Our Christmas range has figures but nothing to show them in. We want a tabletop nativity stable with a gabled roof and a star, sold as a kit that buyers put together at home.

1. Volume: 600 a year, most of them sold in the months before Christmas.
2. Figures: the tallest is 270 mm high and 120 mm wide, and goes in upright from the front. The set needs at least 450 x 250 mm of covered floor.
3. View: the stable usually stands against a wall and is looked at from the front and both sides. From the front, the middle group must be seen whole; the other figures may be partly hidden.
4. Place: a shelf 600 mm wide and 400 mm deep, with 550 mm of headroom.
5. Packing: our stock carton, 600 x 500 x 30 mm inside, with contents under 2 kg.
6. Building: one adult, no tools, household glue at most. It must stand by itself at every stage, with nobody holding it while glue dries, and stay together when lifted empty by its walls. It should be hard to build wrongly.
7. Storage: some owners will keep it built. Others will want to put it back in the carton after the season.
8. Loads: 3 kg of figures on the floor and 1 kg of moss or garland on the roof, without breaking or tipping.
9. Surroundings: dry, heated rooms. Children help, so no point may prick.
10. Surface: many owners will paint it.
11. Cost: this is an inexpensive gift. Price matters more than a fine finish.
12. Maker: a small laser-cutting workshop with one machine. There is no budget for tools made for this product, and no spare hands for bench work before Christmas.

---

**What the figures, the shelf and the carton settle**

1. The carton decides the form. Built up, any stable that covers these figures is far deeper than 30 mm, so the kit must be flat pieces that the owner joins.
2. The loads are small: 30 N on the floor, which the table carries, and 10 N on the roof. The harder job is holding the walls upright before any glue has set.

**A stable made of flat boards**

3. I compare sheet pieces with sticks pinned together. The front alone would need about 13 sticks (stiles, posts, rafters, tie beam, sills, rails), all cut and joined at the bench. Cut from sheet, it is one piece. The kit becomes a floor, two gables, two side walls, two roof panels and two stars.
4. The board is 3 mm MDF throughout. It has no grain, so narrow posts and rails are equally strong, and it takes paint. The kit has about 0.67 m² of board: 0.67 x 3 mm x 750 kg/m³ = 1.5 kg. Board of 4 mm would bring it to 2.0 kg, the limit. Board of 2 mm would let the roof bend (3/2)³ = 3.4 times as far.
5. The walls measure 516 x 300 mm outside, which leaves 510 x 294 mm inside. The eaves are 336 mm above the floor and the roof slopes at 22.5°, so a gable is 446 mm high with its foot tabs. A 45° roof would make it 597 mm, and a piece of 516 x 597 mm does not go into the carton.

**An open front, a closed back**

6. The front has three bays, each 148 mm wide. The middle one is 315 mm high and has no sill, so figures slide in and are seen whole. The outer bays have a 12 mm sill and two 14 mm rails, which tie the posts to the stiles and hide only parts of the lowest 82.5 mm.
7. The side walls are open frames too, for the view. The back is solid: it makes a plain background and resists sideways leaning. The roof and floor pass that stiffness to the front.
8. Posts are 16 mm wide and rafters 16 mm. With the whole 10 N in the middle of one front rafter, over 190 mm from ridge to opening end, bending is 10 x 190 / 4 = 475 N mm. Divided by 3 x 16² / 6 = 128 mm³, that is 3.7 MPa, against about 30 MPa for the board.

**Joints meant to hold before the glue does**

9. Every tab has 0.25 mm of play along its length, for glue. Two small crush nibs of R 1 take that up and make the joint 0.1 mm tight. They press between cut edges, so board thickness does not change the grip.
10. A nib bears on about 0.6 x 3 mm. At an assumed 10 MPa and a friction of 0.3, two nibs hold 2 x 0.6 x 3 x 10 x 0.3 = 11 N.
11. The nib's round side must face the way the pieces come together, so that it acts as a ramp. Tabs that enter end first carry the nibs themselves. Where a tab enters sideways, the notch carries them.
12. The gables press down into closed slots in the floor and should then stand alone, by the grip of their nibs. Closed slots at the corners would need the gables to move front to back as well, which their feet prevent. So the corner notches are open at the edge, and the side walls push in from outside, with five tabs at each end.
13. The slots are 3.25 mm wide and begin at the gable's inner face, so all the play lies outside. Thicker board, up to 3.25 mm, still goes in.
14. The floor runs 7 mm past each gable. That leaves a 6.75 mm web outside the slots. With 100 N at the middle of one web, held at both ends, stress is (100 x 40.25 / 8) / (3 x 6.75² / 6) = 22 MPa.
15. Foot tabs reach 2.7 mm, so none stands out below the floor and makes the stable rock.

**A roof that ties the gables and goes on one way**

16. A loose lid would leave only friction to stop the gables spreading at the top. Each panel instead drops over two tabs on each gable. The tab flanks also stop it from sliding downhill.
17. The tabs are 141 mm apart at the front and 156 mm at the back, so a panel cannot seat back to front.
18. A mitred ridge needs a second operation. I keep square edges and stop each panel 1 mm short of the ridge line. The price is an open V, about 2 mm wide at the bottom and 4 mm at the top, which lets light through.
19. The side walls stop 0.5 mm below the roof, so that it seats on the gables.

**The star**

20. Each panel has a 7 mm tab at the front by the ridge. Both enter angled slots in the large star, which sets its height and keeps it upright. A smaller star, glued on its face, hides the slots. No joint sets the angle of this one, and its rays differ in length, so it could be glued on crooked. A laser line on the large star, 0.2 mm wide and deep, therefore runs just outside its place. The line stays in view, brown like the cut edges.

**Making**

- All pieces are laser cut: no tooling, narrow slots with square corners, and nibs in the same cut. A router with a 3 mm cutter would leave R 1.5 in the slot corners and could not cut the corner between a notch's nib and its floor.
- Openings are cut before outlines, while the sheet still holds the piece. Bars are at least 12 mm wide, so the frames lift out whole.
- Both stars come out of the doorway waste. The line on the large one is a light pass of the same laser, made before the star is cut out, at the price of a little cutting time.
- The side walls are symmetric front to back, and the roof panels are plain on both faces. One cutting program serves left and right.
- Nothing is coated; the cut edges stay brown.
- There are no bought parts. The owner supplies white glue.
- One kit of each batch is put together dry, because the grip is as small as the laser's scatter.

**Building it at home**

1. Lay the floor on a flat table.
2. Press in the back wall, then the front frame.
3. Push in each side wall from outside, tab by tab.
4. Push on each roof panel square to its slope; one is turned over.
5. Glue the small star on the large one, inside the laser line, lying flat, and let it set.
6. Push the pair onto the ridge tabs from the front. If the stable is glued, leave it overnight.

**Check against the brief**

1. 600 a year: no tooling needed; cutting time in the busy months is to be tested.
2. Figures: met. The doorway is 148 x 315 mm and the covered floor 510 x 294 mm.
3. View: met for a middle group up to 148 mm wide. The client has yet to be asked how wide the group is; a wider one needs a wider middle bay. The middle bay is clear to the floor and both sides are open.
4. Shelf: met, at 540 mm wide, 326 mm deep with the stars and 479 mm high.
5. Carton: met. The largest piece is 516 x 446 mm; seven layers make 21 mm, with the stars lying in a bay. Mass is 1.5 kg.
6. Building:
   - No tools: met.
   - Standing dry: to be tested, first with one gable alone. Only the nibs keep it upright: without their grip, the play in the slots would let the ridge lean 0.25 / 2.7 x 443 = 41 mm. If it leans, the nibs must be made tighter. Lifting by the walls is to be tested too: eight gable feet should hold 86 N, against a floor of 3.5 N. A side wall's 13 joints add up to about 140 N, so they are pressed home one at a time.
   - Hard to build wrongly: met. The roof panels seat one way only, and the line on the large star shows the place and angle of the small one.
7. Storage: unglued, the kit comes apart and fits the carton, with the two stars left as one 6 mm piece. The nibs grip less each time; how many seasons they last is to be tested.
8. Loads:
   - Floor: met, since it lies on the table.
   - Roof strength: met. If only a 100 mm strip of panel carries 10 N at mid-span, stress is (10 x 294 / 4) / (100 x 3² / 6) = 4.9 MPa.
   - Tipping: met. The eave is 12 mm outside the floor, so 120 N mm works against 15 x 258 = 3,870 N mm.
   - Lasting sag under a garland: to be tested.
9. Dry rooms: met; MDF swells if wet. Star tips are rounded to R 0.4 and the outer corners of floor and eaves to R 1.5; a touch test is still to be done. A knock of roughly 11 N on a long ray may break the star or its tabs, an estimate to be tested. This stays open, since a broken ray could prick: if the test confirms it, the long rays must become shorter, or their roots and the tabs wider, before release.
10. Paint: met; the faces are bare.
11. Cost: not costed; the board and laser time of a kit have still to be priced.
12. Workshop: met. One machine cuts every piece, and the pieces need no bench work apart from the trial kit.

design.py (build123d, millimetres) builds the pieces and their assembly, and ends with product, the parts list, where each made piece names the folder of its shop programs. Its other words: joins: how the copies of a body hold; order: each copy with the way it comes from, and how far; carries: the load of its use; yearly: how many are made in a year; spec: the ratings, loads, sizes and flows of such a product.

FILE: design.py
"""Nativity stable: a flat-pack kit of laser-cut MDF, pushed together by its tabs and fixed with white glue.

Crush nibs grip every tab, so the kit stands by itself, dry or while the glue sets."""
from math import cos, radians, sin, tan

from build123d import *


T = 3  # the board, for every piece
CORNER_R = 1.5  # corners of floor and eaves that hands meet

# Joints. They grip along the tab, between cut edges, so the board's thickness doesn't change the fit.
PLAY = 0.25  # of a tab in its slot: room for the glue and for a board up to 3.25
GRIP = 0.1  # interference over the two nibs of a joint
NIB_R = 1
NIB_AT = 1.2  # from the root of a tab or notch
LEAD_IN = 0.8  # chamfer at the end of a tab and the mouth of a notch
STUB = T - 0.3  # reach of the foot and star tabs, which must not stand out of a thin board

# Body. Heights on the walls count from the top of the floor.
WIDTH = 516
DEPTH = 300
EAVE = 336
PITCH = 22.5
RIDGE = EAVE + WIDTH / 2 * tan(radians(PITCH))
FLOOR_RIM = 7  # beyond each gable, while the sides are flush
GABLE_SLOT = DEPTH / 2 - T + (T + PLAY) / 2  # centre line: the side walls set a gable's inner face, so the play lies outside

# Front frame
STILE = 20
POST = 16
BAY = (WIDTH - 2 * STILE - 2 * POST) / 3
BAY_TOP = 315
BAY_R = 22
SILL = 12
RAIL = 14
RAIL_HEIGHTS = (51, 75.5)  # centre lines
TIE_BEAM = 15
RAFTER = 16
LOFT_R = 10  # ends of the opening in the gable

# Side wall
SIDE_STILE = 18
SIDE_POST = 18
WINDOW = (DEPTH - 2 * SIDE_STILE - SIDE_POST) / 2
WINDOW_TOP = 310
WINDOW_R = 10
SIDE_SILL = 15
SIDE_RAIL_HEIGHTS = (56.5, 80.5)  # centre lines
EAVE_GAP = 0.5  # under the roof, so that this seats on the gables

# Roof
SPAN = 540
VERGE = 10  # overhang at each gable
RIDGE_GAP = 1  # each panel stops so far short of the ridge
SLOPE = (SPAN / 2 - T * sin(radians(PITCH))) / cos(radians(PITCH))

# Tabs: their lengths, and where their middles lie
CORNER_TAB = 29
CORNER_TABS = (27, 85, 143, 209, 267)  # at the back as at the front
ROOF_TAB = 70
FRONT_ROOF_TABS = (71, 212)  # down the slope from the ridge
BACK_ROOF_TABS = (56, 212)  # spaced otherwise, so that a roof panel fits only with its star tab in front
FOOT_TAB = 40
GABLE_FEET = (-210, -105, 105, 210)  # under the sills, by the stiles and posts
SIDE_FEET = (-90, 0, 90)
STAR_TAB = 7  # on the front edge of each roof panel
STAR_TAB_AT = 6.5  # down the slope from the ridge

# Stars
RAYS = (42, 25, 37, 25, 42, 29, 43, 29)  # before blunting, anticlockwise from the right; left and right alike
STAR_HUB = 11.5  # radius to the roots of the rays
TIP_R = 0.4  # a sharp tip would prick and chip
SMALL_STAR = 0.73  # of the large one
STAR_DROP = 2  # centre below the ridge
MARK = 0.2  # width and depth of the laser line round the small star's place

ON_BASE = (Align.CENTER, Align.MIN)


def tab(length, reach):
    """Tab that stands on the x axis and goes end first into a closed slot, with a nib on each flank."""
    with BuildSketch() as outline:
        Rectangle(length, reach, align=ON_BASE)
        chamfer(outline.vertices().group_by(Axis.Y)[-1], LEAD_IN)
        with Locations((0, NIB_AT)), GridLocations(length + PLAY + GRIP - 2 * NIB_R, 0, 2, 1):
            Circle(NIB_R)
    return outline.sketch


def notch(length):
    """Notch with its mouth on the x axis and a nib on each flank. A plain tab of that length goes in sideways."""
    with BuildSketch() as outline:
        Rectangle(length + PLAY, T, align=ON_BASE)
        Trapezoid(length + PLAY + 2 * LEAD_IN, LEAD_IN, 45, align=ON_BASE)
        with Locations((0, T - NIB_AT)), GridLocations(length - GRIP + 2 * NIB_R, 0, 2, 1):
            Circle(NIB_R, mode=Mode.SUBTRACT)
    return outline.sketch


def gable_outline(roof_tabs):
    """Five-sided wall with corner notches, foot tabs and roof tabs."""
    with BuildSketch() as gable:
        Polygon((0, 0), (WIDTH / 2, 0), (WIDTH / 2, EAVE), (0, RIDGE), align=None)
        with Locations([(WIDTH / 2, height) for height in CORNER_TABS]):
            add(notch(CORNER_TAB), rotation=90, mode=Mode.SUBTRACT)
        with Locations([Pos(0, RIDGE) * Rot(Z=-PITCH) * Pos(down, 0) for down in roof_tabs]):
            add(tab(ROOF_TAB, T))
        mirror(about=Plane.YZ)
        with Locations([(x, 0) for x in GABLE_FEET]):
            add(tab(FOOT_TAB, STUB), rotation=180)
    return gable.sketch


def star_outline(size):
    """Four long and four short rays with blunted tips."""
    step = 360 / len(RAYS)
    corners = []
    for i, ray in enumerate(RAYS):
        corners.append(Vector(ray * size, 0).rotate(Axis.Z, i * step))
        corners.append(Vector(STAR_HUB * size, 0).rotate(Axis.Z, (i + 0.5) * step))
    with BuildSketch() as star:
        Polygon(*corners, align=None)
        fillet(star.vertices().sort_by_distance((0, 0, 0))[-len(RAYS):], TIP_R)
    return star.sketch


def make_floor():
    """The jig for the walls: closed slots for the gables, open notches for the side walls."""
    with BuildPart() as floor:
        with BuildSketch():
            RectangleRounded(WIDTH, DEPTH + 2 * FLOOR_RIM, CORNER_R)
            with Locations([(x, end * GABLE_SLOT) for x in GABLE_FEET for end in (-1, 1)]):
                Rectangle(FOOT_TAB + PLAY, T + PLAY, mode=Mode.SUBTRACT)
            with Locations([Pos(side * WIDTH / 2, y) * Rot(Z=side * 90) for side in (-1, 1) for y in SIDE_FEET]):
                add(notch(FOOT_TAB), mode=Mode.SUBTRACT)
        extrude(amount=T)
    return floor.part


def make_front_frame():
    loft_base = BAY_TOP + TIE_BEAM
    loft_height = RIDGE - RAFTER / cos(radians(PITCH)) - loft_base
    loft_half = loft_height / tan(radians(PITCH))
    with BuildSketch() as loft_opening:
        Polygon((-loft_half, loft_base), (loft_half, loft_base), (0, loft_base + loft_height), align=None)
        fillet(loft_opening.vertices().group_by(Axis.Y)[0], LOFT_R)
    with BuildSketch() as doorway:
        Rectangle(BAY, BAY_TOP, align=ON_BASE)
        fillet(doorway.vertices().group_by(Axis.Y)[-1], BAY_R)
    with BuildSketch() as fenced_bay:
        with Locations((0, SILL)):
            RectangleRounded(BAY, BAY_TOP - SILL, BAY_R, align=ON_BASE)
        with Locations([(0, height) for height in RAIL_HEIGHTS]):
            Rectangle(BAY, RAIL, mode=Mode.SUBTRACT)
    with BuildPart() as frame:
        with BuildSketch():
            add(gable_outline(FRONT_ROOF_TABS))
            add(loft_opening.sketch, mode=Mode.SUBTRACT)
            add(doorway.sketch, mode=Mode.SUBTRACT)
            with GridLocations(2 * (BAY + POST), 0, 2, 1):
                add(fenced_bay.sketch, mode=Mode.SUBTRACT)
        extrude(amount=T)
    return frame.part


def make_back_wall():
    with BuildPart() as wall:
        extrude(gable_outline(BACK_ROOF_TABS), amount=T)
    return wall.part


def make_side_wall():
    fence_top = SIDE_RAIL_HEIGHTS[-1] + RAIL / 2
    with BuildSketch() as bay:
        with Locations((0, SIDE_SILL)):
            Rectangle(WINDOW, SIDE_RAIL_HEIGHTS[-1] - SIDE_SILL, align=ON_BASE)
        fillet(bay.vertices().group_by(Axis.Y)[0], WINDOW_R)
        with Locations([(0, height) for height in SIDE_RAIL_HEIGHTS]):
            Rectangle(WINDOW, RAIL, mode=Mode.SUBTRACT)
        with Locations((0, fence_top)):
            RectangleRounded(WINDOW, WINDOW_TOP - fence_top, WINDOW_R, align=ON_BASE)
    with BuildPart() as wall:
        with BuildSketch():
            Rectangle(DEPTH - 2 * T, EAVE - EAVE_GAP, align=ON_BASE)
            with Locations([(0, height) for height in CORNER_TABS]):
                Rectangle(DEPTH, CORNER_TAB)
            with Locations([(x, 0) for x in SIDE_FEET]):
                Rectangle(FOOT_TAB, 2 * STUB)
            with GridLocations(WINDOW + SIDE_POST, 0, 2, 1):
                add(bay.sketch, mode=Mode.SUBTRACT)
        extrude(amount=T)
    return wall.part


def make_roof_panel():
    """x runs down the slope from the ridge. Turned over, it serves the other side."""
    with BuildPart() as panel:
        with BuildSketch() as plan:
            with Locations((RIDGE_GAP, 0)):
                Rectangle(SLOPE - RIDGE_GAP, DEPTH + 2 * VERGE, align=(Align.MIN, Align.CENTER))
            fillet(plan.vertices().group_by(Axis.X)[-1], CORNER_R)
            with Locations((STAR_TAB_AT, -DEPTH / 2 - VERGE)):
                add(tab(STAR_TAB, STUB), rotation=180)
            for y, roof_tabs in ((-GABLE_SLOT, FRONT_ROOF_TABS), (GABLE_SLOT, BACK_ROOF_TABS)):
                with Locations([(down, y) for down in roof_tabs]):
                    Rectangle(ROOF_TAB + PLAY, T + PLAY, mode=Mode.SUBTRACT)
        extrude(amount=T)
    return panel.part


def make_large_star():
    with BuildSketch() as slots:  # one for the tab of each roof panel, behind the small star
        with Locations(Pos(0, STAR_DROP) * Rot(Z=-PITCH) * Pos(STAR_TAB_AT, (T + PLAY) / 2)):
            Rectangle(STAR_TAB + PLAY, T + PLAY)
        mirror(about=Plane.YZ)
    with BuildSketch() as mark:  # just outside the small star, to show its angle
        add(star_outline(SMALL_STAR))
        offset(amount=MARK)
        add(star_outline(SMALL_STAR), mode=Mode.SUBTRACT)
    with BuildPart() as star:
        with BuildSketch():
            add(star_outline(1))
            add(slots.sketch, mode=Mode.SUBTRACT)
        extrude(amount=T)
        extrude(Pos(Z=T) * mark.sketch, amount=MARK, both=True, mode=Mode.SUBTRACT)
    return star.part


def make_small_star():
    with BuildPart() as star:
        extrude(star_outline(SMALL_STAR), amount=T)
    return star.part


if __name__ == "__main__":
    side_wall, roof_panel = make_side_wall(), make_roof_panel()
    star_y, star_z = -DEPTH / 2 - VERGE, T + RIDGE - STAR_DROP
    assembly = Compound(children=[
        Location((0, 0, 0)) * make_floor(),  # Floor-1
        Location((0, T - DEPTH / 2, T), (90, 0, 0)) * make_front_frame(),  # Front frame-1
        Location((0, DEPTH / 2, T), (90, 0, 0)) * make_back_wall(),  # Back wall-1
        Location((-WIDTH / 2, 0, T), (90, 90, 0)) * side_wall,  # Side wall-1
        Location((WIDTH / 2, 0, T), (90, -90, 0)) * side_wall,  # Side wall-2
        Location((0, 0, T + RIDGE), (0, 180 - PITCH, 0)) * Pos(Z=-T) * roof_panel,  # Roof panel-1
        Location((0, 0, T + RIDGE), (0, PITCH, 0)) * roof_panel,  # Roof panel-2
        Location((0, star_y, star_z), (90, 0, 0)) * make_large_star(),  # Large star-1
        Location((0, star_y - T, star_z), (90, 0, 0)) * make_small_star(),  # Small star-1
    ])

PIECES = ("Floor", "Front frame", "Back wall", "Side wall", "Roof panel", "Large star", "Small star")
GABLES = ("Front frame-1", "Back wall-1")
SIDES = ("Side wall-1", "Side wall-2")
ROOFS = ("Roof panel-1", "Roof panel-2")

product = {
    "name": "Nativity stable",
    "yearly": 600,
    "pieces": {name: {"folder": name.lower().replace(" ", "_"), "material": "MDF", "finish": "MDF"} for name in PIECES},
    "joins": [  # white glue
        *[[wall, "Floor-1", "glue"] for wall in GABLES + SIDES],
        *[[panel, gable, "glue"] for panel in SIDES + ROOFS for gable in GABLES],
        *[["Large star-1", roof, "glue"] for roof in ROOFS],
        ["Small star-1", "Large star-1", "glue"],
    ],
    "order": [
        {"put": ["Floor-1"]},
        {"put": ["Back wall-1"], "from": [0, 0, 1], "travel": 20},
        {"put": ["Front frame-1"], "from": [0, 0, 1], "travel": 20},
        {"put": ["Side wall-1"], "from": [-1, 0, 0], "travel": 20},
        {"put": ["Side wall-2"], "from": [1, 0, 0], "travel": 20},
        {"put": ["Roof panel-1"], "from": [-sin(radians(PITCH)), 0, cos(radians(PITCH))], "travel": 20},
        {"put": ["Roof panel-2"], "from": [sin(radians(PITCH)), 0, cos(radians(PITCH))], "travel": 20},
        {"group": "star", "steps": [  # glued lying flat, and left to set
            {"put": ["Large star-1"]},
            {"put": ["Small star-1"], "from": [0, -1, 0], "travel": 20},
        ]},
        {"put": ["@star"], "from": [0, -1, 0], "travel": 20},
    ],
    "carries": [{"on": ["Floor-1"], "newtons": 30}, {"on": list(ROOFS), "newtons": 10}],  # figures; moss or a garland
    "spec": {"size": [SPAN, None, 480], "grams": 1500},
}
